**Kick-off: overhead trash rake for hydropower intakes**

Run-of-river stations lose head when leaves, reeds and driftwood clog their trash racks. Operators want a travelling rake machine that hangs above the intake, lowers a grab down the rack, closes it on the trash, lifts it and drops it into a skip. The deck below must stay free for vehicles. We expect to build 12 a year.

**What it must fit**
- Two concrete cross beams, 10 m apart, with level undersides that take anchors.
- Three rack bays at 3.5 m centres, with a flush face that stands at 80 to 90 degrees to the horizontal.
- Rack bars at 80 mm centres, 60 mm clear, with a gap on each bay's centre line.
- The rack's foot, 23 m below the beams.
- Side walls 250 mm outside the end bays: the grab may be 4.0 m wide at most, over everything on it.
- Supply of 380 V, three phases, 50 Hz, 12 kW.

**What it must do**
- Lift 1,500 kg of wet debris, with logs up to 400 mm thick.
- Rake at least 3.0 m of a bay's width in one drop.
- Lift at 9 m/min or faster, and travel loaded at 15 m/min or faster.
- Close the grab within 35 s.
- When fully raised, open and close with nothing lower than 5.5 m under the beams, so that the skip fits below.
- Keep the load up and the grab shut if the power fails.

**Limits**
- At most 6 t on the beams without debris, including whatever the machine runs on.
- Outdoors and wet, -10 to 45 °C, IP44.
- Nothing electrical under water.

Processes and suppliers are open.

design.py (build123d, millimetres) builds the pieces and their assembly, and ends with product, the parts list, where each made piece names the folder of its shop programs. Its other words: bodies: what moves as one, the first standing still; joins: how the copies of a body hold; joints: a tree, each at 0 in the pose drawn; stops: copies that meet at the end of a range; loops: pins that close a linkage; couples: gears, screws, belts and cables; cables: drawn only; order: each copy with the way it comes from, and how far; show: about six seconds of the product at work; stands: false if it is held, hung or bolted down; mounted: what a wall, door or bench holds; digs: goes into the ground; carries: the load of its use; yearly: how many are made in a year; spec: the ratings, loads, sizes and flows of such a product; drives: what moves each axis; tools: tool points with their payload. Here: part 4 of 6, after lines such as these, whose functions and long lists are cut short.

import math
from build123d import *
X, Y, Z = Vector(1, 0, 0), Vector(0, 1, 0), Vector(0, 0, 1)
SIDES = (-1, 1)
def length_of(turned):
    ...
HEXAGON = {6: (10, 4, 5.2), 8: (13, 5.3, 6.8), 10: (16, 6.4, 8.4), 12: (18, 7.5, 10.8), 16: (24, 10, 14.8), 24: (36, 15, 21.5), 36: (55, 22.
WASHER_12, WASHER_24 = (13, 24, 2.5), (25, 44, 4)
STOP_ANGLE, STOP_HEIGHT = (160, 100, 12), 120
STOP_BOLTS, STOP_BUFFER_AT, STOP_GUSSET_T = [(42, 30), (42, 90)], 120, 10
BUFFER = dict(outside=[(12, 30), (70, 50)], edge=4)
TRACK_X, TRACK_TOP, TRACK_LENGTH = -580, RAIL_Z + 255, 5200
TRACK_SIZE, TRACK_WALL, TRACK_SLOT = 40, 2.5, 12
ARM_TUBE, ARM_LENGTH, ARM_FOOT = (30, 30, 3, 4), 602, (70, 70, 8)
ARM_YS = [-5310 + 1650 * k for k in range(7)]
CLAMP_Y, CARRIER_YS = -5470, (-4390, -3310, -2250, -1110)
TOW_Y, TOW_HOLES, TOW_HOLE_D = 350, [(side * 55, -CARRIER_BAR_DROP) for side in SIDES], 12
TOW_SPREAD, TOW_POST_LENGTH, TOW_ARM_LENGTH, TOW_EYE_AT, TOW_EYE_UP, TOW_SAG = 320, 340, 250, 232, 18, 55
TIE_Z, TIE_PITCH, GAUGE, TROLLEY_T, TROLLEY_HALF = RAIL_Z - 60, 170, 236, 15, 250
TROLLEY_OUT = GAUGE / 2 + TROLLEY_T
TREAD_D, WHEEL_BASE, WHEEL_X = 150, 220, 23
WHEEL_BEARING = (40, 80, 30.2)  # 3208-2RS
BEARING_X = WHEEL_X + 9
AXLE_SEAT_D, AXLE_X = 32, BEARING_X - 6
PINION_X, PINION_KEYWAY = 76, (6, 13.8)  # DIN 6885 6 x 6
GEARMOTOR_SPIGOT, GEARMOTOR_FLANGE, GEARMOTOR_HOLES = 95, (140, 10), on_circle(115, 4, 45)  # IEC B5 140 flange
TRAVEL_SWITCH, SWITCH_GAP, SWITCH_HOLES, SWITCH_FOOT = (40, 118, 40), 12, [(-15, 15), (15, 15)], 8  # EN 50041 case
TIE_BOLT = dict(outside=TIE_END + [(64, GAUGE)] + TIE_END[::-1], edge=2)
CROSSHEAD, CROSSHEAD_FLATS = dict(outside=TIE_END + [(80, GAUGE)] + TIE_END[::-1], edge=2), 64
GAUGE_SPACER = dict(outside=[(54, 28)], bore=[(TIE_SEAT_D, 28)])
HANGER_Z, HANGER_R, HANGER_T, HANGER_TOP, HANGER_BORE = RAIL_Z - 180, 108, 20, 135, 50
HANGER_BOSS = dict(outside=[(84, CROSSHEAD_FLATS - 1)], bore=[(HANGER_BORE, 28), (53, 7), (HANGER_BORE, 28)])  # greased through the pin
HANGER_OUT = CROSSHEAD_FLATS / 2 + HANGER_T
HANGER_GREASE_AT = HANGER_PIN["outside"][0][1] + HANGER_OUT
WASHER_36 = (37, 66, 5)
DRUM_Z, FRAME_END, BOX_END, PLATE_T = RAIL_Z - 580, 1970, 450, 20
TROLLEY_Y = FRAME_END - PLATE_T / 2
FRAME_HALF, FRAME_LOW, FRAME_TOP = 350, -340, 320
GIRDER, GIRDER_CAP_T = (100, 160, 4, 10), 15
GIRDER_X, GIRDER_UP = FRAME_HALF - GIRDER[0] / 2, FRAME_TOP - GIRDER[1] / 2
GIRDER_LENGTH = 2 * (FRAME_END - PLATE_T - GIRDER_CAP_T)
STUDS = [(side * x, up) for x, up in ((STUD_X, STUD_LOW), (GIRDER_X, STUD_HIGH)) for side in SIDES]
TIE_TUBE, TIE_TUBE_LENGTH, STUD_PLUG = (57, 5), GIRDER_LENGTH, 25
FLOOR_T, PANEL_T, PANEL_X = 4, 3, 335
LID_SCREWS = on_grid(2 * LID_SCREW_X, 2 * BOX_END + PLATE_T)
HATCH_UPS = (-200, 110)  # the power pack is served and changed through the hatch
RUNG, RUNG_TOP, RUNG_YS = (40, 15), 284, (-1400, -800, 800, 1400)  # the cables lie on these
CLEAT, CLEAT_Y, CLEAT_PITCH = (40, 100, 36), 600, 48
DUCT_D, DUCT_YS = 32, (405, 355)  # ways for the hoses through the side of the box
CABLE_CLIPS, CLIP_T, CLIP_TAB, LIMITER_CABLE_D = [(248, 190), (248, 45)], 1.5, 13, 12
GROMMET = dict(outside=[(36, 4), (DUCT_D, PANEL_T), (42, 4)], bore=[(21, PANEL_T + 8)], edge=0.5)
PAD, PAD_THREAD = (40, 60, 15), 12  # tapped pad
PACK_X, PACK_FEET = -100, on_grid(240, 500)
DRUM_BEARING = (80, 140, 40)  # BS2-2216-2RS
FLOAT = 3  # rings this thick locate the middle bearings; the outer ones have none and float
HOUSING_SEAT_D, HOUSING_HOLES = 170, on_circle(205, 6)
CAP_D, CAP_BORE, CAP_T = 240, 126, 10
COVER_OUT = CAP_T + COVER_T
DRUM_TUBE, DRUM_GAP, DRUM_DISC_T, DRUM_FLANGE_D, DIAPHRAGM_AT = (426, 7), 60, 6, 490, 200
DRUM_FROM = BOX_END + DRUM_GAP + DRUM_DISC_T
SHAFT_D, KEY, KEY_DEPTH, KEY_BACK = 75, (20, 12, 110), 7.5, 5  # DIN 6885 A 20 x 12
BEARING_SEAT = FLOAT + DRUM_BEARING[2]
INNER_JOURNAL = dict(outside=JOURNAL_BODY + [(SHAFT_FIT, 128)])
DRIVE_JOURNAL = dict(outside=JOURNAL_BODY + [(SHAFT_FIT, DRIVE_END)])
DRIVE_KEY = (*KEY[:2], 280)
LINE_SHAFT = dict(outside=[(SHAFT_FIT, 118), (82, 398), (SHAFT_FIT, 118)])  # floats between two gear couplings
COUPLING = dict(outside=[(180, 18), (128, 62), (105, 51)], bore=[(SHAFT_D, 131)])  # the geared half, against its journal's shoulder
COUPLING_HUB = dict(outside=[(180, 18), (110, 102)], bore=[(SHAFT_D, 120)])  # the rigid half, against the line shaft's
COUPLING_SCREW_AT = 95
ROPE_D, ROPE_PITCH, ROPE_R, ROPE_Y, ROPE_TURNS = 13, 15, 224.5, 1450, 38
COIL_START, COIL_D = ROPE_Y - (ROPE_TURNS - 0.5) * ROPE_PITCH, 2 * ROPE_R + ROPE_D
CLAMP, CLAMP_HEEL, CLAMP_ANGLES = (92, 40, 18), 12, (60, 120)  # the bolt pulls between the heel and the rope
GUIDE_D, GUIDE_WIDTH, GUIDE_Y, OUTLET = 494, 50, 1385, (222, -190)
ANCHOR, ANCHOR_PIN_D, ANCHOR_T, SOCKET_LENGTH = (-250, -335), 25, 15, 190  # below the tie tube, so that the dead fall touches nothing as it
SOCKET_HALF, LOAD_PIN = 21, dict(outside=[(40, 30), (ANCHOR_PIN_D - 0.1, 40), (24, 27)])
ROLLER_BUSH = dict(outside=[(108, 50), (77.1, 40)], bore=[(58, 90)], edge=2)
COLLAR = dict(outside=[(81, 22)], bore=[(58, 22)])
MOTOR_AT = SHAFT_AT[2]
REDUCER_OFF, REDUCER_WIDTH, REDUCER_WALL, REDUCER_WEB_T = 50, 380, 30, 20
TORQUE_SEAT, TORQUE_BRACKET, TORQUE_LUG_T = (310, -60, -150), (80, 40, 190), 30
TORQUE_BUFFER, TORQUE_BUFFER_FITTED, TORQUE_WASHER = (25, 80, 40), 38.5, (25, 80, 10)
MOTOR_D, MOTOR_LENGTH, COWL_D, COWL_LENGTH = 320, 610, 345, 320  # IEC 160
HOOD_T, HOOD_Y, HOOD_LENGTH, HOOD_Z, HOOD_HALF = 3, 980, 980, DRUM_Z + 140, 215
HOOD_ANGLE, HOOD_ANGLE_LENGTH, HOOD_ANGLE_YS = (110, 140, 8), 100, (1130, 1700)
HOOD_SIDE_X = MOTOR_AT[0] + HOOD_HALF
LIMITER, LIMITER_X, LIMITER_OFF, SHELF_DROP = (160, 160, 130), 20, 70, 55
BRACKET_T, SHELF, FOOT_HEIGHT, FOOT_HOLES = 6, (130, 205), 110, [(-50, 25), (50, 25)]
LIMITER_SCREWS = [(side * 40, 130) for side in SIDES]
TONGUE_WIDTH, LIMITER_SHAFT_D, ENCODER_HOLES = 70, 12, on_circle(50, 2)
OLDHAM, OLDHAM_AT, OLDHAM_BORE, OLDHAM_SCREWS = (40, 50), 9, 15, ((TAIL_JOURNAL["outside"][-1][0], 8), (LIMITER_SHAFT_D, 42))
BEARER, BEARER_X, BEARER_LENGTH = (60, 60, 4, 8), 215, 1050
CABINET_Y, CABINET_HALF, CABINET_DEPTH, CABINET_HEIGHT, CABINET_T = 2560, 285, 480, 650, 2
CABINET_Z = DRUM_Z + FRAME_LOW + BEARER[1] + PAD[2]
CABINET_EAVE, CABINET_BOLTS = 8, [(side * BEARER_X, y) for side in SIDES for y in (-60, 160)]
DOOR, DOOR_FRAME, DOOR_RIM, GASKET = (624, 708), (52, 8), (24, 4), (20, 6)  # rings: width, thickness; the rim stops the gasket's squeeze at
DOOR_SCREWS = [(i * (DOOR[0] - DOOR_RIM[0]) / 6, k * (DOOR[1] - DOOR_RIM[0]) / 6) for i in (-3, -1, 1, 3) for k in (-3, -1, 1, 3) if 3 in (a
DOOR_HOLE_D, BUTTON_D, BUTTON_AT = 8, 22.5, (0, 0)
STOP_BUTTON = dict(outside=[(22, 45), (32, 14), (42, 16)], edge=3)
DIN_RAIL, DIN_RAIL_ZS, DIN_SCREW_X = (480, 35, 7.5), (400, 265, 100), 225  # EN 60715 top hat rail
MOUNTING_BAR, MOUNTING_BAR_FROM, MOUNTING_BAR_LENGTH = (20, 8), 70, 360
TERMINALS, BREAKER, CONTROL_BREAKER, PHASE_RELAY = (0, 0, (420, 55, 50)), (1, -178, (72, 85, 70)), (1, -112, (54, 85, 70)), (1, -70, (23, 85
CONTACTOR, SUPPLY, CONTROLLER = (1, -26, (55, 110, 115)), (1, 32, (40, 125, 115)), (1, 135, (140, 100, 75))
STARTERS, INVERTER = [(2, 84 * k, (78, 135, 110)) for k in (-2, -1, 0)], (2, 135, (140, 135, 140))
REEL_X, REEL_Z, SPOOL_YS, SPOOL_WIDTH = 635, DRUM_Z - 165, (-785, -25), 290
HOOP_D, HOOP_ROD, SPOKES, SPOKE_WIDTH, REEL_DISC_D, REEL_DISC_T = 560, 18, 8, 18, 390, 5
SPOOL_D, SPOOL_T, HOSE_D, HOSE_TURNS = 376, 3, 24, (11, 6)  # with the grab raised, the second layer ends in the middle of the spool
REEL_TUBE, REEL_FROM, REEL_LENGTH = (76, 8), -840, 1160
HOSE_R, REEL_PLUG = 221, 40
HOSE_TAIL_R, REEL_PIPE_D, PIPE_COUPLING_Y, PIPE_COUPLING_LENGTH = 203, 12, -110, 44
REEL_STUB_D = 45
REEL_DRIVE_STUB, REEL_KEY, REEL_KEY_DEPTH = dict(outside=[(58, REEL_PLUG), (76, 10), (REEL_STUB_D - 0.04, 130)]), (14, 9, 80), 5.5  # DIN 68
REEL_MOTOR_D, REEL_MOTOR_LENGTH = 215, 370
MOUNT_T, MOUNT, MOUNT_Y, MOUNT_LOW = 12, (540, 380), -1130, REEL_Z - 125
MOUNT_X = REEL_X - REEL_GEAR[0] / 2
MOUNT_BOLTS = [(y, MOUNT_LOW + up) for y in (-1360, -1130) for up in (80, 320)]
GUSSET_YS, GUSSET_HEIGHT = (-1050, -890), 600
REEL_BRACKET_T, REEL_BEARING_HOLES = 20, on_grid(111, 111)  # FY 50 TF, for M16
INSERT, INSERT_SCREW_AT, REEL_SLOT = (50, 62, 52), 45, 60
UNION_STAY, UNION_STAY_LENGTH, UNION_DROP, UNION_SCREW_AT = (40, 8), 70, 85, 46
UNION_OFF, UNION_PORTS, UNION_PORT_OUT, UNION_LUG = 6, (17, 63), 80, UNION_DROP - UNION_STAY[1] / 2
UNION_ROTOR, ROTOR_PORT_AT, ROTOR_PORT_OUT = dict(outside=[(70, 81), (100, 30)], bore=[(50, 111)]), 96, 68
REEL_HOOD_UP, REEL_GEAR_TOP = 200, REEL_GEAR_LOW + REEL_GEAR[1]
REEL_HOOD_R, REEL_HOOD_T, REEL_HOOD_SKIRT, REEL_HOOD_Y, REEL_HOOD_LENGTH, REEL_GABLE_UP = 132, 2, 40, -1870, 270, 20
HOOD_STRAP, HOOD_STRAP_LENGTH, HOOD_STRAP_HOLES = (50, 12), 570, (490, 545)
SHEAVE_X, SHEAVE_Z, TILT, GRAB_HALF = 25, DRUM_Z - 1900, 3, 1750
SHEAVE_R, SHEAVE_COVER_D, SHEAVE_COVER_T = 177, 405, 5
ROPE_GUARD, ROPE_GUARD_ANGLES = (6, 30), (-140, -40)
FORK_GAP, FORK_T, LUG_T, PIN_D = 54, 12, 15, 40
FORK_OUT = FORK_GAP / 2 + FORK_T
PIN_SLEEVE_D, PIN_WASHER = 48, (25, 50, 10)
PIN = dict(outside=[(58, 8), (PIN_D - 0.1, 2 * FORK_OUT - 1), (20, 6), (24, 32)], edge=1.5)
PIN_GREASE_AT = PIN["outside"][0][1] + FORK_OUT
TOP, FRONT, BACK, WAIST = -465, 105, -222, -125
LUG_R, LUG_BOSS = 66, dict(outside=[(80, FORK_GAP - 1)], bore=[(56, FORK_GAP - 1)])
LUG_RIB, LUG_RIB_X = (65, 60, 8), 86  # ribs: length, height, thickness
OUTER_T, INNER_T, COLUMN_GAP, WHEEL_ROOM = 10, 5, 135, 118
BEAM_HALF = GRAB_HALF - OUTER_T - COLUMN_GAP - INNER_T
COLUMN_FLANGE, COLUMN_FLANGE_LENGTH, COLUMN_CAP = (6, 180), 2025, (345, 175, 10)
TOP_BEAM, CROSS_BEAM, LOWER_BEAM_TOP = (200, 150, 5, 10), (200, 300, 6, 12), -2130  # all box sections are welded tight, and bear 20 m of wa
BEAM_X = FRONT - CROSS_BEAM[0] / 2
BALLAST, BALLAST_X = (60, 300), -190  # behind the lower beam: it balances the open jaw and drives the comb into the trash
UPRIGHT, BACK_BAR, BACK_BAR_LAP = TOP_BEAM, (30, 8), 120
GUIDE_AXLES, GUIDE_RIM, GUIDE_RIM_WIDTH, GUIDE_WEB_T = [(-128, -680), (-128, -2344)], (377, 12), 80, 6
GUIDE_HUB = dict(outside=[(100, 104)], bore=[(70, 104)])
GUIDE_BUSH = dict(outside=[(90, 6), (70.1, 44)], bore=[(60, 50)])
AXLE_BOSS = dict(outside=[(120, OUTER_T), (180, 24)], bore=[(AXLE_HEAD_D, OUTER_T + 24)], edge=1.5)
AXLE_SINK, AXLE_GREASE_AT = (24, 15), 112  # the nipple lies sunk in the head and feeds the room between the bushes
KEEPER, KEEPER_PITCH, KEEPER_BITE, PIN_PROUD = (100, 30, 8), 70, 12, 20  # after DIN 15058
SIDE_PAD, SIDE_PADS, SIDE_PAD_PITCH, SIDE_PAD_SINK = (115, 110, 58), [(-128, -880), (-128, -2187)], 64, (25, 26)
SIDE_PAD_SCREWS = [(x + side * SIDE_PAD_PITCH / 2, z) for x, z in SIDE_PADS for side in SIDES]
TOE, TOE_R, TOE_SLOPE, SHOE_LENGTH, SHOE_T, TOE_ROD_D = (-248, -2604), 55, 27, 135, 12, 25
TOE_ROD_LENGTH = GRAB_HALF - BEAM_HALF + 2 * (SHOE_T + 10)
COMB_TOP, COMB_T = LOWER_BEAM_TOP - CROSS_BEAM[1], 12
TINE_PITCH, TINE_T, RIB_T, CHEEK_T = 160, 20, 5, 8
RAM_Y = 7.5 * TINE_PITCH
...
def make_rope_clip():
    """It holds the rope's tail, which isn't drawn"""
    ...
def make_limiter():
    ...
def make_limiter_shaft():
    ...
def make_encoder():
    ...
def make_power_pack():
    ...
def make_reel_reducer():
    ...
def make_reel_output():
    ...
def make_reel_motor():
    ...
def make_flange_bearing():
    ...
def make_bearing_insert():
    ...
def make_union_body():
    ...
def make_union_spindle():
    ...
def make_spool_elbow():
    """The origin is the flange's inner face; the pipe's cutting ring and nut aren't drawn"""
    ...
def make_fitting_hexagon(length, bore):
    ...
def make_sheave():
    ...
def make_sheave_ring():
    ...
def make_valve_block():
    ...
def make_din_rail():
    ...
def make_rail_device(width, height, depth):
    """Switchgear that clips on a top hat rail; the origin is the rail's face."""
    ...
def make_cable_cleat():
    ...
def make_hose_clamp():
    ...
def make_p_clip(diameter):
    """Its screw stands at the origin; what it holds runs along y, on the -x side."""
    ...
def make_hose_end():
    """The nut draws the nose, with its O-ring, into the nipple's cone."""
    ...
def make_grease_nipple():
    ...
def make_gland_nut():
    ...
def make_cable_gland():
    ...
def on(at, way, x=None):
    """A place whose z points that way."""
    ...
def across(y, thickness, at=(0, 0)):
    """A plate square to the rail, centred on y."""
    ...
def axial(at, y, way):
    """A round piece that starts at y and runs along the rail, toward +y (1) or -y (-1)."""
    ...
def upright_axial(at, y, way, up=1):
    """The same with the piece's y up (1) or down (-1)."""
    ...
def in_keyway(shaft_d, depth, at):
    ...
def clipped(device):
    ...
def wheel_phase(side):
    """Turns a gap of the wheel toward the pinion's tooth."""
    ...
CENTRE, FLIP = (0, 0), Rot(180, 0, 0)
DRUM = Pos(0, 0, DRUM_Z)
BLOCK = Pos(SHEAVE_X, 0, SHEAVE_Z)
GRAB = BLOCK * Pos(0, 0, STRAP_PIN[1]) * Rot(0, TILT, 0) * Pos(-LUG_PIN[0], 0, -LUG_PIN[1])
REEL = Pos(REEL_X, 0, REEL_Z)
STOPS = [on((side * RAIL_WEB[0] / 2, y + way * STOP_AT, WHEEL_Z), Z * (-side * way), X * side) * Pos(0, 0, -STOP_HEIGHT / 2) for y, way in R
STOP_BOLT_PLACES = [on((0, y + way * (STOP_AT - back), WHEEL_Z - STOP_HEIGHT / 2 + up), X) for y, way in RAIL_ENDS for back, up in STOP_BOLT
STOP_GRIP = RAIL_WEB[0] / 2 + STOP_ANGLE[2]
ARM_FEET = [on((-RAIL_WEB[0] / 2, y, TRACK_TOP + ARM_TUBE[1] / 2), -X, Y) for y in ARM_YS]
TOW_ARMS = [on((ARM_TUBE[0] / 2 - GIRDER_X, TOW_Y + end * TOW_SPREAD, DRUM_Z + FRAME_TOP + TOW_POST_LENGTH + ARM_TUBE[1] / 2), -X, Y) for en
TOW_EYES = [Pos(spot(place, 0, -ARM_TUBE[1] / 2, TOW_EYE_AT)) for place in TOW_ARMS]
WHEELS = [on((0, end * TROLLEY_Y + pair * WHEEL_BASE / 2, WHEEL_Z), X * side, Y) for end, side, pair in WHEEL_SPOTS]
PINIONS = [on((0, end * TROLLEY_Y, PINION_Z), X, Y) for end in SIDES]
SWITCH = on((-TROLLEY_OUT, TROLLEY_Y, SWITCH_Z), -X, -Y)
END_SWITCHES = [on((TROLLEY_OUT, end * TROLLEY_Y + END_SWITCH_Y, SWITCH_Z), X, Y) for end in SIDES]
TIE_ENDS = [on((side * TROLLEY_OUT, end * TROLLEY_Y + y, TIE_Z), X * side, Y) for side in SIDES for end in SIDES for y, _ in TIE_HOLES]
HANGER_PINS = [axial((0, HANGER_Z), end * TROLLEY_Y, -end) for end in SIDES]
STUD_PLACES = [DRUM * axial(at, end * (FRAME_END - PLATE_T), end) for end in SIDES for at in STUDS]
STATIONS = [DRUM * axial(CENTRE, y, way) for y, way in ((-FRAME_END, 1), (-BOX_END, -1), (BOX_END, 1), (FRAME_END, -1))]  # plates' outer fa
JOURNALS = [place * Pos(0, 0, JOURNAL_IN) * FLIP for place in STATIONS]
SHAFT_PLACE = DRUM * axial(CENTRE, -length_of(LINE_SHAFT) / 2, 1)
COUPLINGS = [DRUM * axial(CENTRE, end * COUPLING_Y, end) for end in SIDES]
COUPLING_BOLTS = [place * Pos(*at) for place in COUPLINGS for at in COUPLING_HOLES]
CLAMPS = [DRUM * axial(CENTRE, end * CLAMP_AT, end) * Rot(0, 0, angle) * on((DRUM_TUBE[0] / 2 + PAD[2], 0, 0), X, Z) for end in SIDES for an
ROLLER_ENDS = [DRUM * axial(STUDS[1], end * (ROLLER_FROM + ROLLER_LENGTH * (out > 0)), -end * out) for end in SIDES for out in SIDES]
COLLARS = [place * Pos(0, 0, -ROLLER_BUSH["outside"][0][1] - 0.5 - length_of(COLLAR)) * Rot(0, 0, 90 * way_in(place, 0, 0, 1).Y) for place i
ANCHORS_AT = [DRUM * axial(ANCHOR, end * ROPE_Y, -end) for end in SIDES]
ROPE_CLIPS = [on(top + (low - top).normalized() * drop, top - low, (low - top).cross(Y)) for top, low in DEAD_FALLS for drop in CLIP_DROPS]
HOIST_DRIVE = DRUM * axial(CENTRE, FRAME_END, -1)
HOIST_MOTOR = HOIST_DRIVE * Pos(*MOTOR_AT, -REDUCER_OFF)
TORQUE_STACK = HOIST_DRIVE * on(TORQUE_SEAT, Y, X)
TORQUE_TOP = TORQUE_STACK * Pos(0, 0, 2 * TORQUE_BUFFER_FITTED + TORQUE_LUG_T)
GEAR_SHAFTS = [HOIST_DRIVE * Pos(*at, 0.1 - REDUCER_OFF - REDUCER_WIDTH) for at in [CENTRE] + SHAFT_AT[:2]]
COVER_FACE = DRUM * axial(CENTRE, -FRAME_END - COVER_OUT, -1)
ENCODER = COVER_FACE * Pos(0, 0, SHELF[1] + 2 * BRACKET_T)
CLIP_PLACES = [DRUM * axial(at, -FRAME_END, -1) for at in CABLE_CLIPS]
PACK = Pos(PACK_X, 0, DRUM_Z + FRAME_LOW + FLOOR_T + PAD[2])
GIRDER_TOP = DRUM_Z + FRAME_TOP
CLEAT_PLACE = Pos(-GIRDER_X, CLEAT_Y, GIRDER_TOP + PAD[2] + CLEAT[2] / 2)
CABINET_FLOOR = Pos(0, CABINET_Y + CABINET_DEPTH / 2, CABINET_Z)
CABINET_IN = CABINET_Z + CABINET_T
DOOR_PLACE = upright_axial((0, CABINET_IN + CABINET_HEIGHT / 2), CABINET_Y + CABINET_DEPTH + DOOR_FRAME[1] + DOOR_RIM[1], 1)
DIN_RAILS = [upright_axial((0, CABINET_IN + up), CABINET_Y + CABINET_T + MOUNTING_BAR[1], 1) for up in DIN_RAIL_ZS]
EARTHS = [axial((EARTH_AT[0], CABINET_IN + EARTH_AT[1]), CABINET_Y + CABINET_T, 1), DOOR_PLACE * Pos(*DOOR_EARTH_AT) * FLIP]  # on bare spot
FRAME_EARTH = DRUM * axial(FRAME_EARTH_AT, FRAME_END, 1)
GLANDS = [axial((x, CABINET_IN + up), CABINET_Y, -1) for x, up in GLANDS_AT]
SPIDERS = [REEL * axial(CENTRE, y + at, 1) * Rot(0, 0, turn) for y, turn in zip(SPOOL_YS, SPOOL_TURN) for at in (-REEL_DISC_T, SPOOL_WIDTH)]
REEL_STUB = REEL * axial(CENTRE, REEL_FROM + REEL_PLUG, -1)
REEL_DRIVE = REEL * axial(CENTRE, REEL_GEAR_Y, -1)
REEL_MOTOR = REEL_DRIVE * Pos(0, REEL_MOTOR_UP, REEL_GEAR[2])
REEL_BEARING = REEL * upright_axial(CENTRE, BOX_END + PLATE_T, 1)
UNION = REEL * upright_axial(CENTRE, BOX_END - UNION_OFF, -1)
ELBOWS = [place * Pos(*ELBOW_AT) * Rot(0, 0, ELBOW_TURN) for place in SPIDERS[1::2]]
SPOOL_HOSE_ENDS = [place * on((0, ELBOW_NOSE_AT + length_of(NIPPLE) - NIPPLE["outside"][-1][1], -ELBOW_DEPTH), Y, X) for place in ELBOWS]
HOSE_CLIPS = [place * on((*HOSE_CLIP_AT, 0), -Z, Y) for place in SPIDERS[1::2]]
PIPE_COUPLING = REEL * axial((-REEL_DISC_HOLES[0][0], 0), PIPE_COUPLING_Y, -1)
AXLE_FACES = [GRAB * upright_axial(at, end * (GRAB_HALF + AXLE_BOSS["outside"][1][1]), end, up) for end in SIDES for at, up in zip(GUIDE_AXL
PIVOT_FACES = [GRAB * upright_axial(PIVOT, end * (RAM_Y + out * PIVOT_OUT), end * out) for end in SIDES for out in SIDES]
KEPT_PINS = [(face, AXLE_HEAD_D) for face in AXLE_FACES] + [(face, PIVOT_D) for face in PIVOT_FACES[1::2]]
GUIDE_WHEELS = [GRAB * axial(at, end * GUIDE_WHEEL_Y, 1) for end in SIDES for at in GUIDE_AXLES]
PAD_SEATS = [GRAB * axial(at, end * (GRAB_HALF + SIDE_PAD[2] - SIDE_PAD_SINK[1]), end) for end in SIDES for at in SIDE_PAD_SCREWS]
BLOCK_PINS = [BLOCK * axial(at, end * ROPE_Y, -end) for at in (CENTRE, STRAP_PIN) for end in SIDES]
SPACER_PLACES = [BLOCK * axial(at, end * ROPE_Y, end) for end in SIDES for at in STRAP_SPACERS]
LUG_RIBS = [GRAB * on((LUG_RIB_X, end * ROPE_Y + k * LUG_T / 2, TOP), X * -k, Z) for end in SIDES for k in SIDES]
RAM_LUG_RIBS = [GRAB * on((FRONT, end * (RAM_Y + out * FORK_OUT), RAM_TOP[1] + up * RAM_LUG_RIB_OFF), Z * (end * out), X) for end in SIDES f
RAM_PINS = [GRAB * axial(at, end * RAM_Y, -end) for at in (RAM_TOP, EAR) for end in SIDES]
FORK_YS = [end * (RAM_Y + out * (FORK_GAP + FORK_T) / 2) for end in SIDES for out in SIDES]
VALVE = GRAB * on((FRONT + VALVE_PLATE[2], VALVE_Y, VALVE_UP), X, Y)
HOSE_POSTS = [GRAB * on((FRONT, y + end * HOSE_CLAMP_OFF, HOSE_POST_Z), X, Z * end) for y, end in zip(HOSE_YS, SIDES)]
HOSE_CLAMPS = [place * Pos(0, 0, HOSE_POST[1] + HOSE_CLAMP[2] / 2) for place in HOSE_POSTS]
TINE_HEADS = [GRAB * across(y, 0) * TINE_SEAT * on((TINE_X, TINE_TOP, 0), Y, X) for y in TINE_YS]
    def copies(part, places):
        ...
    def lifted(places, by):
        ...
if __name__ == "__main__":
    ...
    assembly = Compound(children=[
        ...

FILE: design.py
        *copies(make_nut(16), lifted([place * FLIP for place in STOP_BOLT_PLACES], STOP_GRIP)),  # Stop nut
        *copies(make_round_part(**BUFFER), [place * on((STOP_BUFFER_AT, BUFFER["outside"][0][1], STOP_HEIGHT / 2), -Y) for place in STOPS]),  # Buffer
        *copies(make_nut(12), [place * on((STOP_BUFFER_AT, STOP_ANGLE[2], STOP_HEIGHT / 2), Y) for place in STOPS]),  # Buffer nut
        *copies(make_arm_foot(), ARM_FEET),  # Arm foot
        *copies(make_track_arm(), lifted(ARM_FEET, ARM_FOOT[2])),  # Track arm
        *copies(make_festoon_track(), [upright_axial((TRACK_X, TRACK_TOP - TRACK_SIZE / 2), ARM_YS[3], way) for way in SIDES]),  # Festoon track
        Pos(TRACK_X, CLAMP_Y, TRACK_TOP) * make_festoon_clamp(),  # Festoon clamp-1
        *copies(make_festoon_carrier(), [Pos(TRACK_X, y, TRACK_TOP) for y in CARRIER_YS]),  # Festoon carrier
        Pos(TRACK_X, TOW_Y, TRACK_TOP) * make_towed_carrier(),  # Towed carrier-1
        *copies(make_tow_post(), [Pos(-GIRDER_X, TOW_Y + end * TOW_SPREAD, GIRDER_TOP) for end in SIDES]),  # Tow post
        *copies(make_tow_arm(), TOW_ARMS),  # Tow arm
        *copies(make_eye_bolt(), TOW_EYES),  # Tow eye bolt
        *copies(make_nut(8), lifted([place * FLIP for place in TOW_EYES], ARM_TUBE[1])),  # Tow nut

        *copies(make_idle_plate(), [on((-TROLLEY_OUT, end * TROLLEY_Y, TIE_Z), X, Y) for end in SIDES]),  # Idle plate
        *copies(make_drive_plate(), [on((GAUGE / 2, end * TROLLEY_Y, TIE_Z), X, Y) for end in SIDES]),  # Drive plate
        *copies(make_wheel_axle(), lifted(WHEELS, AXLE_X)),  # Wheel axle
        *copies(make_ring(*WASHER_24), lifted(WHEELS, TROLLEY_OUT)),  # Axle washer
        *copies(make_nut(24), lifted(WHEELS, TROLLEY_OUT + WASHER_24[2])),  # Axle nut
        *copies(make_inner_ring(*WHEEL_BEARING), lifted(WHEELS, BEARING_X)),  # Wheel bearing inner ring
        *copies(make_outer_ring(*WHEEL_BEARING), lifted(WHEELS, BEARING_X)),  # Wheel bearing outer ring
        *copies(make_circlip(37.5, 47, 1.75), lifted(WHEELS, BEARING_X - 1.8)),  # Axle circlip
        *copies(make_circlip(71, 83.5, 2.5), lifted(WHEELS, BEARING_X - 2.6)),  # Wheel circlip
        *copies(make_idle_wheel(), lifted(WHEELS[:4], WHEEL_X)),  # Idle wheel
        *copies(make_driven_wheel(), lifted([place * wheel_phase(pair) for place, pair in zip(WHEELS[4:], SIDES * 2)], WHEEL_X)),  # Driven wheel
        *copies(make_pinion(), lifted(PINIONS, PINION_X)),  # Pinion
        *copies(make_circlip(21, 27.5, 1.2), lifted(PINIONS, PINION_X - 1.25)),  # Pinion circlip
        *copies(make_travel_gearmotor(), lifted(PINIONS, TROLLEY_OUT)),  # Travel gearmotor
        *copies(make_travel_output(), lifted(PINIONS, TROLLEY_OUT)),  # Travel gearmotor shaft
        *copies(make_bolt(8, 25), [place * Pos(*at, TROLLEY_OUT + GEARMOTOR_FLANGE[1]) for place in PINIONS for at in GEARMOTOR_HOLES]),  # Gearmotor bolt
        SWITCH * make_travel_switch(),  # Travel switch-1
        *copies(make_travel_switch(), END_SWITCHES),  # End switch
        *copies(make_cap_screw(5, 16), [place * Pos(*at, SWITCH_FOOT) for place in [SWITCH] + END_SWITCHES for at in SWITCH_HOLES]),  # Switch screw
        *copies(make_tie_bolt(), [on((-length_of(TIE_BOLT) / 2, end * TROLLEY_Y + k * TIE_PITCH, TIE_Z), X) for end in SIDES for k in SIDES]),  # Tie bolt
        *copies(make_crosshead(), [on((-length_of(CROSSHEAD) / 2, end * TROLLEY_Y, TIE_Z), X, Z) for end in SIDES]),  # Crosshead
        *copies(make_gauge_spacer(), TIE_ENDS),  # Gauge spacer
        *copies(make_nut(36), lifted(TIE_ENDS, length_of(GAUGE_SPACER))),  # Tie nut

        *copies(make_nut(36), lifted(TIE_ENDS, length_of(GAUGE_SPACER) + HEXAGON[36][2])),  # Tie lock nut
        *copies(make_hanger(), [across(end * TROLLEY_Y + k * (HANGER_OUT - HANGER_T / 2), HANGER_T, (0, HANGER_Z)) for end in SIDES for k in SIDES]),  # Hanger
        *copies(make_hanger_pin(), lifted(HANGER_PINS, -HANGER_GREASE_AT)),  # Hanger pin
        *copies(make_grease_nipple(), lifted([place * FLIP for place in HANGER_PINS], HANGER_GREASE_AT)),  # Hanger grease nipple
        *copies(make_ring(*WASHER_36), lifted(HANGER_PINS, HANGER_OUT)),  # Hanger washer
        *copies(make_nut(36), lifted(HANGER_PINS, HANGER_OUT + WASHER_36[2])),  # Hanger nut
        *copies(make_hanger_boss(), lifted(HANGER_PINS, -length_of(HANGER_BOSS) / 2)),  # Hanger boss

        DRUM * across(-TROLLEY_Y, PLATE_T) * make_end_plate(),  # End plate-1
        DRUM * across(TROLLEY_Y, PLATE_T) * make_reducer_plate(),  # Reducer plate-1
        *copies(make_middle_plate(), [DRUM * across(end * (BOX_END + PLATE_T / 2), PLATE_T) for end in SIDES]),  # Middle plate
        *copies(make_girder(), [DRUM * across(0, GIRDER_LENGTH, (side * GIRDER_X, GIRDER_UP)) for side in SIDES]),  # Girder
        *copies(make_girder_cap(), [DRUM * across(end * (GIRDER_LENGTH + GIRDER_CAP_T) / 2, GIRDER_CAP_T, (side * GIRDER_X, GIRDER_UP)) for end in SIDES for side in SIDES]),  # Girder cap
        *copies(make_tie_tube(), [DRUM * across(0, TIE_TUBE_LENGTH, at) for at in STUDS[:2]]),  # Tie tube
        *copies(make_frame_stud(), lifted(STUD_PLACES, -STUD_PLUG - GIRDER_CAP_T)),  # Frame stud
        *copies(make_nut(36), lifted(STUD_PLACES, PLATE_T)),  # Frame nut
        DRUM * Pos(0, 0, FRAME_LOW) * make_box_floor(),  # Box floor-1
        DRUM * on((PANEL_X, 0, FRAME_LOW + FLOOR_T), X, Y) * make_box_side(),  # Box side-1
        DRUM * on((-FRAME_HALF, 0, FRAME_LOW), -X, -Y) * make_box_hatch(),  # Box hatch-1
        *copies(make_bolt(8, 20), [DRUM * on((-FRAME_HALF - PANEL_T, end * (BOX_END + PLATE_T / 2), up), -X) for end in SIDES for up in HATCH_UPS]),  # Hatch bolt
        *copies(make_round_part(**GROMMET), [on((PANEL_X - GROMMET["outside"][0][1], y, REEL_Z), X) for y in DUCT_YS]),  # Grommet
        Pos(0, 0, GIRDER_TOP) * make_box_lid(),  # Box lid-1
        *copies(make_bolt(8, 20), [Pos(*at, GIRDER_TOP + PANEL_T) for at in LID_SCREWS]),  # Lid bolt
        *copies(make_bolt_pad(), [PACK * Pos(*at, -PAD[2]) for at in PACK_FEET] + [Pos(-GIRDER_X, y, GIRDER_TOP) for y in (*HOOD_ANGLE_YS, CLEAT_Y)]),  # Bolt pad
        PACK * make_power_pack(),  # Power pack-1
        *copies(make_bolt(12, 20), [PACK * Pos(*at, 8) for at in PACK_FEET]),  # Pack bolt
        *copies(make_cable_rung(), [DRUM * on((GIRDER[0] - FRAME_HALF, y, RUNG_TOP - RUNG[1] / 2), X, Y) for y in RUNG_YS]),  # Cable rung
        CLEAT_PLACE * make_cable_cleat(),  # Cable cleat-1
        CLEAT_PLACE * Pos(0, 0, CLEAT[2] / 2) * make_bolt(12, 50),  # Cleat bolt-1
        *copies(make_p_clip(LIMITER_CABLE_D), CLIP_PLACES),  # Cable clip
        *copies(make_bolt(6, 12), lifted(CLIP_PLACES, CLIP_T)),  # Clip screw
        *copies(make_rope_roller(), ROLLER_ENDS[::2]),  # Rope roller
        *copies(make_roller_bush(), lifted(ROLLER_ENDS, -ROLLER_BUSH["outside"][0][1])),  # Roller bush
        *copies(make_roller_collar(), [place * Pos((COLLAR["bore"][0][0] - TIE_TUBE[0]) / 2, 0) for place in COLLARS]),  # Roller collar
        *copies(make_set_screw(10, 12), [place * on((TIE_TUBE[0] / 2 + 12, 0, length_of(COLLAR) / 2), X) for place in COLLARS]),  # Collar screw

        *copies(make_drum_barrel(), [DRUM * axial(CENTRE, end * DRUM_FROM, end) for end in SIDES]),  # Drum barrel
        *copies(make_drum_flange(), lifted(STATIONS, DRUM_GAP)),  # Drum flange
        *copies(make_drum_diaphragm(), lifted(STATIONS, DIAPHRAGM_AT)),  # Drum diaphragm
        JOURNALS[0] * make_tail_journal(),  # Tail journal-1
        *copies(make_inner_journal(), JOURNALS[1:3]),  # Inner journal
        JOURNALS[3] * make_drive_journal(),  # Drive journal-1
        *copies(make_bearing_housing(), STATIONS),  # Bearing housing
        *copies(make_roller_inner_ring(*DRUM_BEARING), lifted(STATIONS, FLOAT)),  # Drum bearing inner ring
        *copies(make_roller_outer_ring(*DRUM_BEARING), lifted(STATIONS, FLOAT)),  # Drum bearing outer ring
        *copies(make_locating_ring(), [place * Pos(0, 0, at) for place in STATIONS[1:3] for at in (BEARING_SEAT, 0)]),  # Locating ring
        STATIONS[0] * FLIP * Pos(0, 0, CAP_T) * make_bearing_cover(),  # Bearing cover-1
        *copies(make_bearing_cap(), [place * FLIP for place in STATIONS]),  # Bearing cap
        *copies(make_bolt(12, 60), [STATIONS[0] * FLIP * Pos(*at, COVER_OUT) for at in HOUSING_HOLES]),  # Cover bolt
        *copies(make_bolt(12, 50), [place * FLIP * Pos(*at, CAP_T) for place in STATIONS[1:] for at in HOUSING_HOLES]),  # Cap bolt
        SHAFT_PLACE * make_line_shaft(),  # Line shaft-1
        *copies(make_coupling(), COUPLINGS),  # Coupling
        *copies(make_coupling_half(COUPLING_HUB), [place * FLIP for place in COUPLINGS]),  # Coupling hub
        *copies(make_bolt(10, 50), lifted([place * FLIP for place in COUPLING_BOLTS], COUPLING_HUB["outside"][0][1])),  # Coupling bolt
        *copies(make_nut(10), lifted(COUPLING_BOLTS, COUPLING["outside"][0][1])),  # Coupling nut
        *copies(make_key(*KEY), [SHAFT_PLACE * in_keyway(SHAFT_D, KEY_DEPTH, at) for at in (KEY_BACK + KEY[2] / 2, key_at(LINE_SHAFT, KEY))]),  # Shaft key
        *copies(make_key(*KEY), [place * in_keyway(SHAFT_D, KEY_DEPTH, key_at(INNER_JOURNAL, KEY)) for place in JOURNALS[1:3]]),  # Shaft key
        JOURNALS[3] * in_keyway(SHAFT_D, KEY_DEPTH, key_at(DRIVE_JOURNAL, DRIVE_KEY)) * make_key(*DRIVE_KEY),  # Drive key-1
        *copies(make_set_screw(10, 10), [place * on((SHAFT_D / 2 - KEY_DEPTH + KEY[1] + 10, 0, COUPLING_SCREW_AT), X) for place in COUPLINGS]),  # Coupling screw
        DRUM * axial(CENTRE, -COIL_START, -1) * make_grooved_sleeve(left=True),  # Left grooved sleeve-1
        DRUM * axial(CENTRE, COIL_START, 1) * make_grooved_sleeve(),  # Grooved sleeve-1
        *copies(make_rope_coil(), [DRUM * axial(CENTRE, end * COIL_START, end) for end in SIDES]),  # Wound rope
        *copies(make_bolt_pad(), [place * Pos(0, 0, -PAD[2]) * Rot(0, 0, 90) for place in CLAMPS]),  # Clamp pad
        *copies(make_rope_clamp(), CLAMPS),  # Rope clamp
        *copies(make_bolt(12, 30), lifted(CLAMPS, CLAMP[2])),  # Clamp bolt
        DRUM * across(-GUIDE_Y, 0) * make_rope_guide(left=True),  # Left rope guide-1
        DRUM * across(GUIDE_Y, 0) * make_rope_guide(),  # Rope guide-1
        *copies(make_anchor_lug(), [DRUM * across(end * ROPE_Y, ANCHOR_T) for end in SIDES]),  # Anchor lug
        *copies(make_wedge_socket(), [DRUM * across(end * ROPE_Y, 0, ANCHOR) for end in SIDES]),  # Wedge socket
        *copies(make_round_part(**LOAD_PIN), lifted(ANCHORS_AT, -SOCKET_HALF - LOAD_PIN["outside"][0][1])),  # Load pin
        *copies(make_nut(24), lifted(ANCHORS_AT, SOCKET_HALF)),  # Load pin nut
        *copies(make_rope_clip(), ROPE_CLIPS),  # Rope clip

        HOIST_DRIVE * make_hoist_reducer(),  # Hoist reducer-1
        GEAR_SHAFTS[0] * make_reducer_output(),  # Reducer output-1
        GEAR_SHAFTS[1] * make_reducer_third_shaft(),  # Reducer third shaft-1
        GEAR_SHAFTS[2] * make_reducer_second_shaft(),  # Reducer second shaft-1
        HOIST_MOTOR * make_hoist_stator(),  # Hoist motor stator-1
        HOIST_MOTOR * make_hoist_rotor(),  # Hoist motor rotor-1
        HOIST_MOTOR * Pos(0, 0, MOTOR_LENGTH) * make_hoist_brake(),  # Hoist brake-1
        HOIST_MOTOR * Pos(0, 0, MOTOR_LENGTH) * make_cowl(COWL_D, COWL_LENGTH),  # Hoist motor cowl-1
        JOURNALS[3] * Pos(0, 0, length_of(DRIVE_JOURNAL) + REDUCER_WEB_T) * make_bolt(16, 50),  # Reducer bolt-1
        HOIST_DRIVE * Pos(*TORQUE_SEAT[:2]) * FLIP * Pos(0, TORQUE_BRACKET[1] / 2) * make_torque_bracket(),  # Torque bracket-1
        *copies(make_ring(*TORQUE_BUFFER), lifted([TORQUE_STACK, TORQUE_TOP * FLIP], (TORQUE_BUFFER_FITTED - TORQUE_BUFFER[2]) / 2)),  # Torque buffer
        TORQUE_TOP * make_ring(*TORQUE_WASHER),  # Torque washer-1
        TORQUE_TOP * Pos(0, 0, TORQUE_WASHER[2]) * make_bolt(24, 150),  # Torque bolt-1
        axial((MOTOR_AT[0], HOOD_Z), HOOD_Y + HOOD_LENGTH, -1) * make_motor_hood(),  # Motor hood-1
        axial((MOTOR_AT[0], HOOD_Z), HOOD_Y, -1) * make_motor_hood_gable(),  # Motor hood gable-1
        *copies(make_hood_angle(), [axial((HOOD_SIDE_X, GIRDER_TOP + PAD[2] + HOOD_ANGLE[2]), y - HOOD_ANGLE_LENGTH / 2, 1) for y in HOOD_ANGLE_YS]),  # Hood angle
        *copies(make_bolt(12, 20), [Pos(-GIRDER_X, y, GIRDER_TOP + PAD[2] + HOOD_ANGLE[2]) for y in HOOD_ANGLE_YS]),  # Hood bolt
        COVER_FACE * make_limiter_foot(),  # Limiter foot-1
        COVER_FACE * on((0, -SHELF_DROP, BRACKET_T), -Y, X) * make_limiter_shelf(),  # Limiter shelf-1
        ENCODER * Pos(0, 0, -BRACKET_T) * make_encoder_tongue(),  # Encoder tongue-1
        COVER_FACE * make_limiter(),  # Height limiter-1
        COVER_FACE * make_limiter_shaft(),  # Limiter shaft-1
        COVER_FACE * Pos(0, 0, OLDHAM_AT) * make_limiter_coupling(),  # Limiter coupling-1
        *copies(make_set_screw(6, 10), [COVER_FACE * on((0, bore / 2 + 10, OLDHAM_AT + at), Y) for bore, at in OLDHAM_SCREWS]),  # Limiter coupling screw
        ENCODER * make_encoder(),  # Depth encoder-1
        *copies(make_cap_screw(5, 10), [ENCODER * Pos(*at, 4) for at in ENCODER_HOLES]),  # Encoder screw
        *copies(make_bolt(8, 20), [COVER_FACE * on((x, -SHELF_DROP - BRACKET_T, at + BRACKET_T), -Y) for x, at in LIMITER_SCREWS]),  # Limiter bolt
        *copies(make_bolt(8, 16), [COVER_FACE * Pos(*at, BRACKET_T) for at in FOOT_HOLES]),  # Bracket bolt

        *copies(make_bearer(), [axial((side * BEARER_X, CABINET_Z - PAD[2] - BEARER[1] / 2), FRAME_END, 1) for side in SIDES]),  # Bearer
        *copies(make_bolt_pad(), [CABINET_FLOOR * Pos(*at, -PAD[2]) for at in CABINET_BOLTS]),  # Bolt pad
        CABINET_FLOOR * make_cabinet_floor(),  # Cabinet floor-1
        Pos(0, CABINET_Y, CABINET_IN) * make_cabinet_shell(),  # Cabinet shell-1
        CABINET_FLOOR * Pos(0, 0, CABINET_T + CABINET_HEIGHT) * make_cabinet_roof(),  # Cabinet roof-1
        *copies(make_bolt(12, 16), [CABINET_FLOOR * Pos(*at, CABINET_T) for at in CABINET_BOLTS]),  # Cabinet bolt
        *copies(make_bolt(6, 12), [place * FLIP * Pos(0, 0, CABINET_T) for place in EARTHS] + [FRAME_EARTH]),  # Earth stud
        *copies(make_nut(6), EARTHS),  # Earth nut
        *copies(make_mounting_bar(), [Pos(side * DIN_SCREW_X, CABINET_Y + CABINET_T + MOUNTING_BAR[1] / 2, CABINET_IN + MOUNTING_BAR_FROM) for side in SIDES]),  # Mounting bar
        DOOR_PLACE * Pos(0, 0, -DOOR_RIM[1] - DOOR_FRAME[1]) * make_door_frame(),  # Door frame-1
        DOOR_PLACE * Pos(0, 0, -DOOR_RIM[1]) * make_door_rim(),  # Door rim-1
        DOOR_PLACE * Pos(0, 0, -GASKET[1]) * make_door_gasket(),  # Door gasket-1
        DOOR_PLACE * make_cabinet_door(),  # Cabinet door-1
        *copies(make_bolt(6, 16), [DOOR_PLACE * Pos(*at, CABINET_T) for at in DOOR_SCREWS]),  # Door screw
        DOOR_PLACE * Pos(*BUTTON_AT, CABINET_T - STOP_BUTTON["outside"][0][1]) * make_round_part(**STOP_BUTTON),  # Emergency stop button-1
        DOOR_PLACE * Pos(*BUTTON_AT) * FLIP * make_ring(22, 32, 6),  # Stop button nut-1
        *copies(make_din_rail(), DIN_RAILS),  # DIN rail
        *copies(make_cap_screw(5, 8), [place * Pos(side * DIN_SCREW_X, 0, 1) for place in DIN_RAILS for side in SIDES]),  # DIN rail screw
        clipped(TERMINALS) * make_rail_device(*TERMINALS[2]),  # Terminal strip-1
        clipped(BREAKER) * make_rail_device(*BREAKER[2]),  # Circuit breaker-1
        clipped(CONTROL_BREAKER) * make_rail_device(*CONTROL_BREAKER[2]),  # Control breaker-1
        clipped(PHASE_RELAY) * make_rail_device(*PHASE_RELAY[2]),  # Phase relay-1
        clipped(CONTACTOR) * make_rail_device(*CONTACTOR[2]),  # Main contactor-1
        clipped(SUPPLY) * make_rail_device(*SUPPLY[2]),  # Power supply-1
        clipped(CONTROLLER) * make_rail_device(*CONTROLLER[2]),  # Controller-1
        *copies(make_rail_device(*STARTERS[0][2]), [clipped(starter) for starter in STARTERS]),  # Motor starter
        clipped(INVERTER) * make_rail_device(*INVERTER[2]),  # Travel inverter-1
        *copies(make_cable_gland(), GLANDS),  # Cable gland
        *copies(make_gland_nut(), lifted([place * FLIP for place in GLANDS], CABINET_T)),  # Gland nut

        REEL * axial(CENTRE, REEL_FROM, 1) * make_reel_shaft(),  # Reel shaft-1
        REEL_STUB * make_reel_drive_stub(),  # Reel drive stub-1
        REEL_STUB * in_keyway(REEL_STUB_D, REEL_KEY_DEPTH, key_at(REEL_DRIVE_STUB, REEL_KEY)) * make_key(*REEL_KEY),  # Reel key-1
        REEL * axial(CENTRE, REEL_FROM + REEL_LENGTH - REEL_PLUG, 1) * make_reel_tail_stub(),  # Reel tail stub-1
        *copies(make_reel_spider(), SPIDERS[::2]),  # Reel spider
        *copies(make_feed_spider(), SPIDERS[1::2]),  # Feed spider
        *copies(make_reel_hoop(), lifted(SPIDERS, REEL_DISC_T / 2)),  # Reel hoop
        *copies(make_spool_barrel(), [REEL * axial(CENTRE, y, 1) for y in SPOOL_YS]),  # Spool barrel
        *copies(make_hose_coil(), [REEL * axial(CENTRE, y, 1) for y in SPOOL_YS]),  # Wound hose
        *copies(make_spool_elbow(), ELBOWS),  # Spool elbow
        *copies(make_fitting_hexagon(6, 18), lifted(ELBOWS, REEL_DISC_T)),  # Elbow nut
        *copies(make_hose_end(), SPOOL_HOSE_ENDS),  # Spool hose end
        *copies(make_p_clip(HOSE_D), HOSE_CLIPS),  # Hose clip
        *copies(make_bolt(6, 16), lifted(HOSE_CLIPS, CLIP_T)),  # Hose clip bolt
        *copies(make_nut(6), lifted([place * FLIP for place in HOSE_CLIPS], REEL_DISC_T)),  # Hose clip nut
        PIPE_COUPLING * make_fitting_hexagon(PIPE_COUPLING_LENGTH, REEL_PIPE_D - 2),  # Pipe coupling-1
        REEL_DRIVE * make_reel_reducer(),  # Reel reducer-1
        REEL_DRIVE * Pos(0, 0, -100) * make_reel_output(),  # Reel reducer output-1
        REEL_MOTOR * make_reel_motor(),  # Reel motor-1
        REEL_MOTOR * Pos(0, 0, REEL_MOTOR_LENGTH) * make_cowl(170, 60),  # Reel motor cowl-1
        on((MOUNT_X - MOUNT_T, MOUNT_Y, MOUNT_LOW), X, Y) * make_reel_mount(),  # Reel mount-1
        *copies(make_reel_gusset(), [across(y, MOUNT_T, (FRAME_HALF, MOUNT_LOW)) for y in GUSSET_YS]),  # Reel gusset
        *copies(make_bolt(16, 30), [on((MOUNT_X - MOUNT_T, *at), -X) for at in MOUNT_BOLTS]),  # Mount bolt
        REEL * axial(CENTRE, BOX_END + PLATE_T, -1) * make_reel_bracket(),  # Reel bracket-1
        REEL_BEARING * make_flange_bearing(),  # Reel bearing housing-1
        REEL_BEARING * Pos(0, 0, 2) * make_bearing_insert(),  # Reel bearing inner ring-1
        REEL_BEARING * on((INSERT[0] / 2 + 8, 0, 2 + INSERT_SCREW_AT), X) * make_set_screw(8, 8),  # Reel bearing screw-1
        *copies(make_bolt(16, 35), [REEL_BEARING * Pos(*at, 16) for at in REEL_BEARING_HOLES]),  # Reel bearing bolt
        UNION * make_union_body(),  # Rotary union-1
        UNION * make_union_spindle(),  # Rotary union spindle-1
        UNION * on((0, UNION_ROTOR["outside"][1][0] / 2, ROTOR_PORT_AT), Y) * make_set_screw(8, 25),  # Union screw-1
        UNION * Pos(0, -UNION_DROP, -UNION_OFF) * make_union_stay(),  # Union stay-1
        UNION * on((0, -UNION_LUG - UNION_STAY[1], UNION_SCREW_AT - UNION_OFF), -Y) * make_bolt(10, 20),  # Union bolt-1
        REEL * axial((0, REEL_HOOD_UP), REEL_HOOD_Y + REEL_HOOD_LENGTH, -1) * make_reel_hood(),  # Reel hood-1
        REEL * axial((0, REEL_HOOD_UP), REEL_HOOD_Y, -1) * make_reel_hood_gable(),  # Reel hood gable-1
        REEL * axial((0, REEL_GEAR_TOP + HOOD_STRAP[1] / 2), REEL_HOOD_Y, 1) * make_hood_strap(),  # Hood strap-1
        *copies(make_bolt(8, 25), [REEL * Pos(0, REEL_HOOD_Y + at, REEL_GEAR_TOP + HOOD_STRAP[1]) for at in HOOD_STRAP_HOLES]),  # Strap bolt

        *copies(make_sheave(), BLOCK_PINS[:2]),  # Sheave
        *copies(make_sheave_ring(), lifted(BLOCK_PINS[:2], -FORK_GAP / 2)),  # Sheave inner ring
        *copies(make_sheave_cover(), [BLOCK * across(end * ROPE_Y + k * (FORK_GAP - SHEAVE_COVER_T) / 2, SHEAVE_COVER_T) for end in SIDES for k in SIDES]),  # Sheave cover
        *copies(make_block_strap(), [BLOCK * across(end * ROPE_Y + k * (FORK_GAP + FORK_T) / 2, FORK_T) for end in SIDES for k in SIDES]),  # Block strap
        *copies(make_rope_guard(), [BLOCK * across(end * ROPE_Y, FORK_GAP - 2 * SHEAVE_COVER_T) * Rot(0, 0, angle) * Pos((SHEAVE_COVER_D - ROPE_GUARD[0]) / 2 - 1, 0) for end in SIDES for angle in ROPE_GUARD_ANGLES]),  # Rope guard
        *copies(make_strap_spacer(), lifted(SPACER_PLACES, -FORK_GAP / 2)),  # Strap spacer
        *copies(make_bolt(12, 100), lifted(SPACER_PLACES, FORK_OUT)),  # Spacer bolt
        *copies(make_nut(12), lifted([place * FLIP for place in SPACER_PLACES], FORK_OUT)),  # Spacer nut
        *copies(make_pin(), lifted(BLOCK_PINS, -FORK_OUT - PIN["outside"][0][1])),  # Block pin
        *copies(make_pin(), lifted(RAM_PINS, -FORK_OUT - PIN["outside"][0][1])),  # Cylinder pin
        *copies(make_ring(*PIN_WASHER), lifted(BLOCK_PINS + RAM_PINS, FORK_OUT)),  # Pin washer
        *copies(make_nut(24), lifted(BLOCK_PINS + RAM_PINS, FORK_OUT + PIN_WASHER[2])),  # Pin lock nut
        *copies(make_grease_nipple(), lifted([place * FLIP for place in BLOCK_PINS + RAM_PINS], PIN_GREASE_AT)),  # Pin grease nipple
        *copies(make_pin_sleeve(), lifted(BLOCK_PINS[2:] + RAM_PINS, -FORK_GAP / 2)),  # Pin sleeve
        *copies(make_lifting_lug(), [GRAB * across(end * ROPE_Y, LUG_T) for end in SIDES]),  # Lifting lug
        *copies(make_lifting_lug_rib(), lifted(LUG_RIBS, -LUG_RIB[2] / 2)),  # Lifting lug rib
        *copies(make_lug_boss(), lifted(BLOCK_PINS[2:], -length_of(LUG_BOSS) / 2)),  # Lug boss
        *copies(make_eye_bush(), lifted(BLOCK_PINS[2:] + RAM_PINS, -length_of(EYE_BUSH) / 2)),  # Eye bush
        GRAB * across(0, 2 * BEAM_HALF, (BEAM_X, TOP - TOP_BEAM[1] / 2)) * make_top_beam(),  # Top beam-1
        GRAB * across(0, 2 * BEAM_HALF, (BEAM_X, COMB_TOP + CROSS_BEAM[1] / 2)) * make_cross_beam(),  # Cross beam-1

        GRAB * across(0, 2 * BEAM_HALF, (BALLAST_X, COMB_TOP + BALLAST[1] / 2)) * make_ballast_bar(),  # Ballast bar-1
        *copies(make_upright(), [GRAB * Pos(BEAM_X, end * RAM_Y, LOWER_BEAM_TOP) for end in SIDES]),  # Upright
        *copies(make_back_bar(), [GRAB * Pos(FRONT - CROSS_BEAM[0] - BACK_BAR[0] / 2, y, LOWER_BEAM_TOP - BACK_BAR_LAP) for y in BACK_BAR_YS]),  # Back bar
        *copies(make_inner_side_plate(), [GRAB * across(end * (BEAM_HALF + INNER_T / 2), INNER_T) for end in SIDES]),  # Inner side plate
        *copies(make_outer_side_plate(), [GRAB * across(end * (GRAB_HALF - OUTER_T / 2), OUTER_T) for end in SIDES]),  # Outer side plate
        *copies(make_column_flange(), [GRAB * Pos(FRONT + COLUMN_FLANGE[0] / 2, end * (BEAM_HALF + COLUMN_FLANGE[1] / 2), TOP - COLUMN_FLANGE_LENGTH) for end in SIDES]),  # Column flange
        *copies(make_column_cap(), [GRAB * Pos((FRONT + COLUMN_FLANGE[0] + BACK) / 2, end * (BEAM_HALF + COLUMN_CAP[1] / 2), TOP) for end in SIDES]),  # Column cap
        *copies(make_comb_tooth(), [GRAB * across(y, COMB_T) for y in COMB_YS]),  # Comb tooth
        *copies(make_toe_rod(), [GRAB * across(end * (BEAM_HALF + GRAB_HALF) / 2, TOE_ROD_LENGTH, TOE) for end in SIDES]),  # Toe rod
        *copies(make_toe_shoe(), [GRAB * across(end * y, SHOE_T, TOE) * Rot(0, 0, TOE_SLOPE) for y in (GRAB_HALF + SHOE_T / 2, BEAM_HALF - SHOE_T / 2) for end in SIDES]),  # Toe shoe
        *copies(make_axle_boss(), lifted(AXLE_FACES, -length_of(AXLE_BOSS))),  # Axle boss
        *copies(make_inner_boss(), [GRAB * axial(at, end * BEAM_HALF, end) for end in SIDES for at in GUIDE_AXLES]),  # Inner boss
        *copies(make_guide_axle(), [face * Pos(0, 0, PIN_PROUD) * Rot(0, 180, 0) for face in AXLE_FACES]),  # Guide axle
        *copies(make_grease_nipple(), lifted(AXLE_FACES, PIN_PROUD - AXLE_SINK[1])),  # Axle grease nipple
        *copies(make_keeper_plate(), [face * Pos(0, keeper_holes(d)[0][1]) for face, d in KEPT_PINS]),  # Keeper plate
        *copies(make_bolt(10, 20), [face * Pos(*at, KEEPER[2]) for face, d in KEPT_PINS for at in keeper_holes(d)]),  # Keeper bolt
        *copies(make_guide_wheel_rim(), lifted(GUIDE_WHEELS, -GUIDE_RIM_WIDTH / 2)),  # Guide wheel rim
        *copies(make_guide_wheel_web(), lifted(GUIDE_WHEELS, -GUIDE_WEB_T / 2)),  # Guide wheel web
        *copies(make_guide_wheel_hub(), lifted(GUIDE_WHEELS, -length_of(GUIDE_HUB) / 2)),  # Guide wheel hub
        *copies(make_guide_bush(), lifted([place * Rot(turn, 0, 0) for place in GUIDE_WHEELS for turn in (0, 180)], -length_of(GUIDE_HUB) / 2 - GUIDE_BUSH["outside"][0][1])),  # Guide bush
        *copies(make_side_pad(), [GRAB * axial(at, end * GRAB_HALF, end) for end in SIDES for at in SIDE_PADS]),  # Side pad
        *copies(make_pad_sleeve(), [GRAB * axial(at, end * GRAB_HALF, end) for end in SIDES for at in SIDE_PAD_SCREWS]),  # Pad sleeve
        *copies(make_ring(*WASHER_12), PAD_SEATS),  # Pad washer
        *copies(make_cap_screw(12, 45), lifted(PAD_SEATS, WASHER_12[2])),  # Pad screw
        *copies(make_pivot_bracket(), [GRAB * across(end * (RAM_Y + out * (UPRIGHT[1] + PIVOT_BRACKET_T) / 2), PIVOT_BRACKET_T) for end in SIDES for out in SIDES]),  # Pivot bracket
        *copies(make_pivot_boss(), lifted(PIVOT_FACES, -length_of(PIVOT_BOSS))),  # Pivot boss
        *copies(make_pivot_pin(), [face * Pos(0, 0, PIN_PROUD) * Rot(0, 180, 0) for face in PIVOT_FACES[1::2]]),  # Pivot pin
        *copies(make_cylinder_lug(), [GRAB * across(y, FORK_T) for y in FORK_YS]),  # Cylinder lug
        *copies(make_cylinder_lug_rib(), lifted(RAM_LUG_RIBS, -RAM_LUG_RIB[2] / 2)),  # Cylinder lug rib
        VALVE * Pos(0, 0, -VALVE_PLATE[2]) * make_valve_plate(),  # Valve plate-1
        VALVE * make_valve_block(),  # Valve block-1
        *copies(make_bolt(12, 30), [VALVE * Pos(*at, 18) for at in VALVE_SCREWS]),  # Valve bolt
        *copies(make_hose_post(), HOSE_POSTS),  # Hose post
        *copies(make_hose_clamp(), HOSE_CLAMPS),  # Hose clamp
        *copies(make_bolt(12, 50), lifted(HOSE_CLAMPS, HOSE_CLAMP[2] / 2)),  # Hose clamp bolt

        *copies(make_jaw_arm(), [GRAB * across(y, FORK_T) for y in FORK_YS]),  # Jaw arm
        *copies(make_jaw_rib(), [GRAB * across(y, RIB_T) for y in RIB_YS]),  # Jaw rib
        *copies(make_jaw_cheek(), [GRAB * across(end * (JAW_HALF + CHEEK_T / 2), CHEEK_T) for end in SIDES]),  # Jaw cheek
        *copies(make_jaw_tube(), [GRAB * across(0, JAW_TUBE_LENGTH, at) for at in JAW_TUBES]),  # Jaw tube
        *copies(make_jaw_tube_cap(), [GRAB * axial(at, end * JAW_TUBE_LENGTH / 2, end) for at in JAW_TUBES for end in SIDES]),  # Jaw tube cap
        *copies(make_tine_beam(), [GRAB * across(0, 0) * TINE_SEAT * Pos(*TINE_BEAM_AT) * Rot(turn, 0, 0) * Pos(0, 0, -TINE_BEAM_HALF) for turn in (0, 180)]),  # Tine beam
        *copies(make_beam_cap(), [GRAB * across(end * (JAW_HALF - BEAM_CAP_T / 2), BEAM_CAP_T) * TINE_SEAT * Pos(*TINE_BEAM_AT) for end in SIDES]),  # Beam cap
        *copies(make_tine_socket(), lifted(TINE_HEADS, -TINE_SOCKET_LENGTH)),  # Tine socket
        *copies(make_socket_cap(), TINE_HEADS),  # Socket cap
        GRAB * across(0, HEAD_BAR_MIDDLE) * HEAD_SEAT * Pos(-HEAD_BAR[0] / 2, 0) * make_middle_head_bar(),  # Middle head bar-1
        *copies(make_end_head_bar(), [GRAB * across(end * (RAM_Y + FORK_OUT + HEAD_BAR_END / 2), HEAD_BAR_END) * HEAD_SEAT * Pos(-HEAD_BAR[0] / 2, 0) for end in SIDES]),  # End head bar
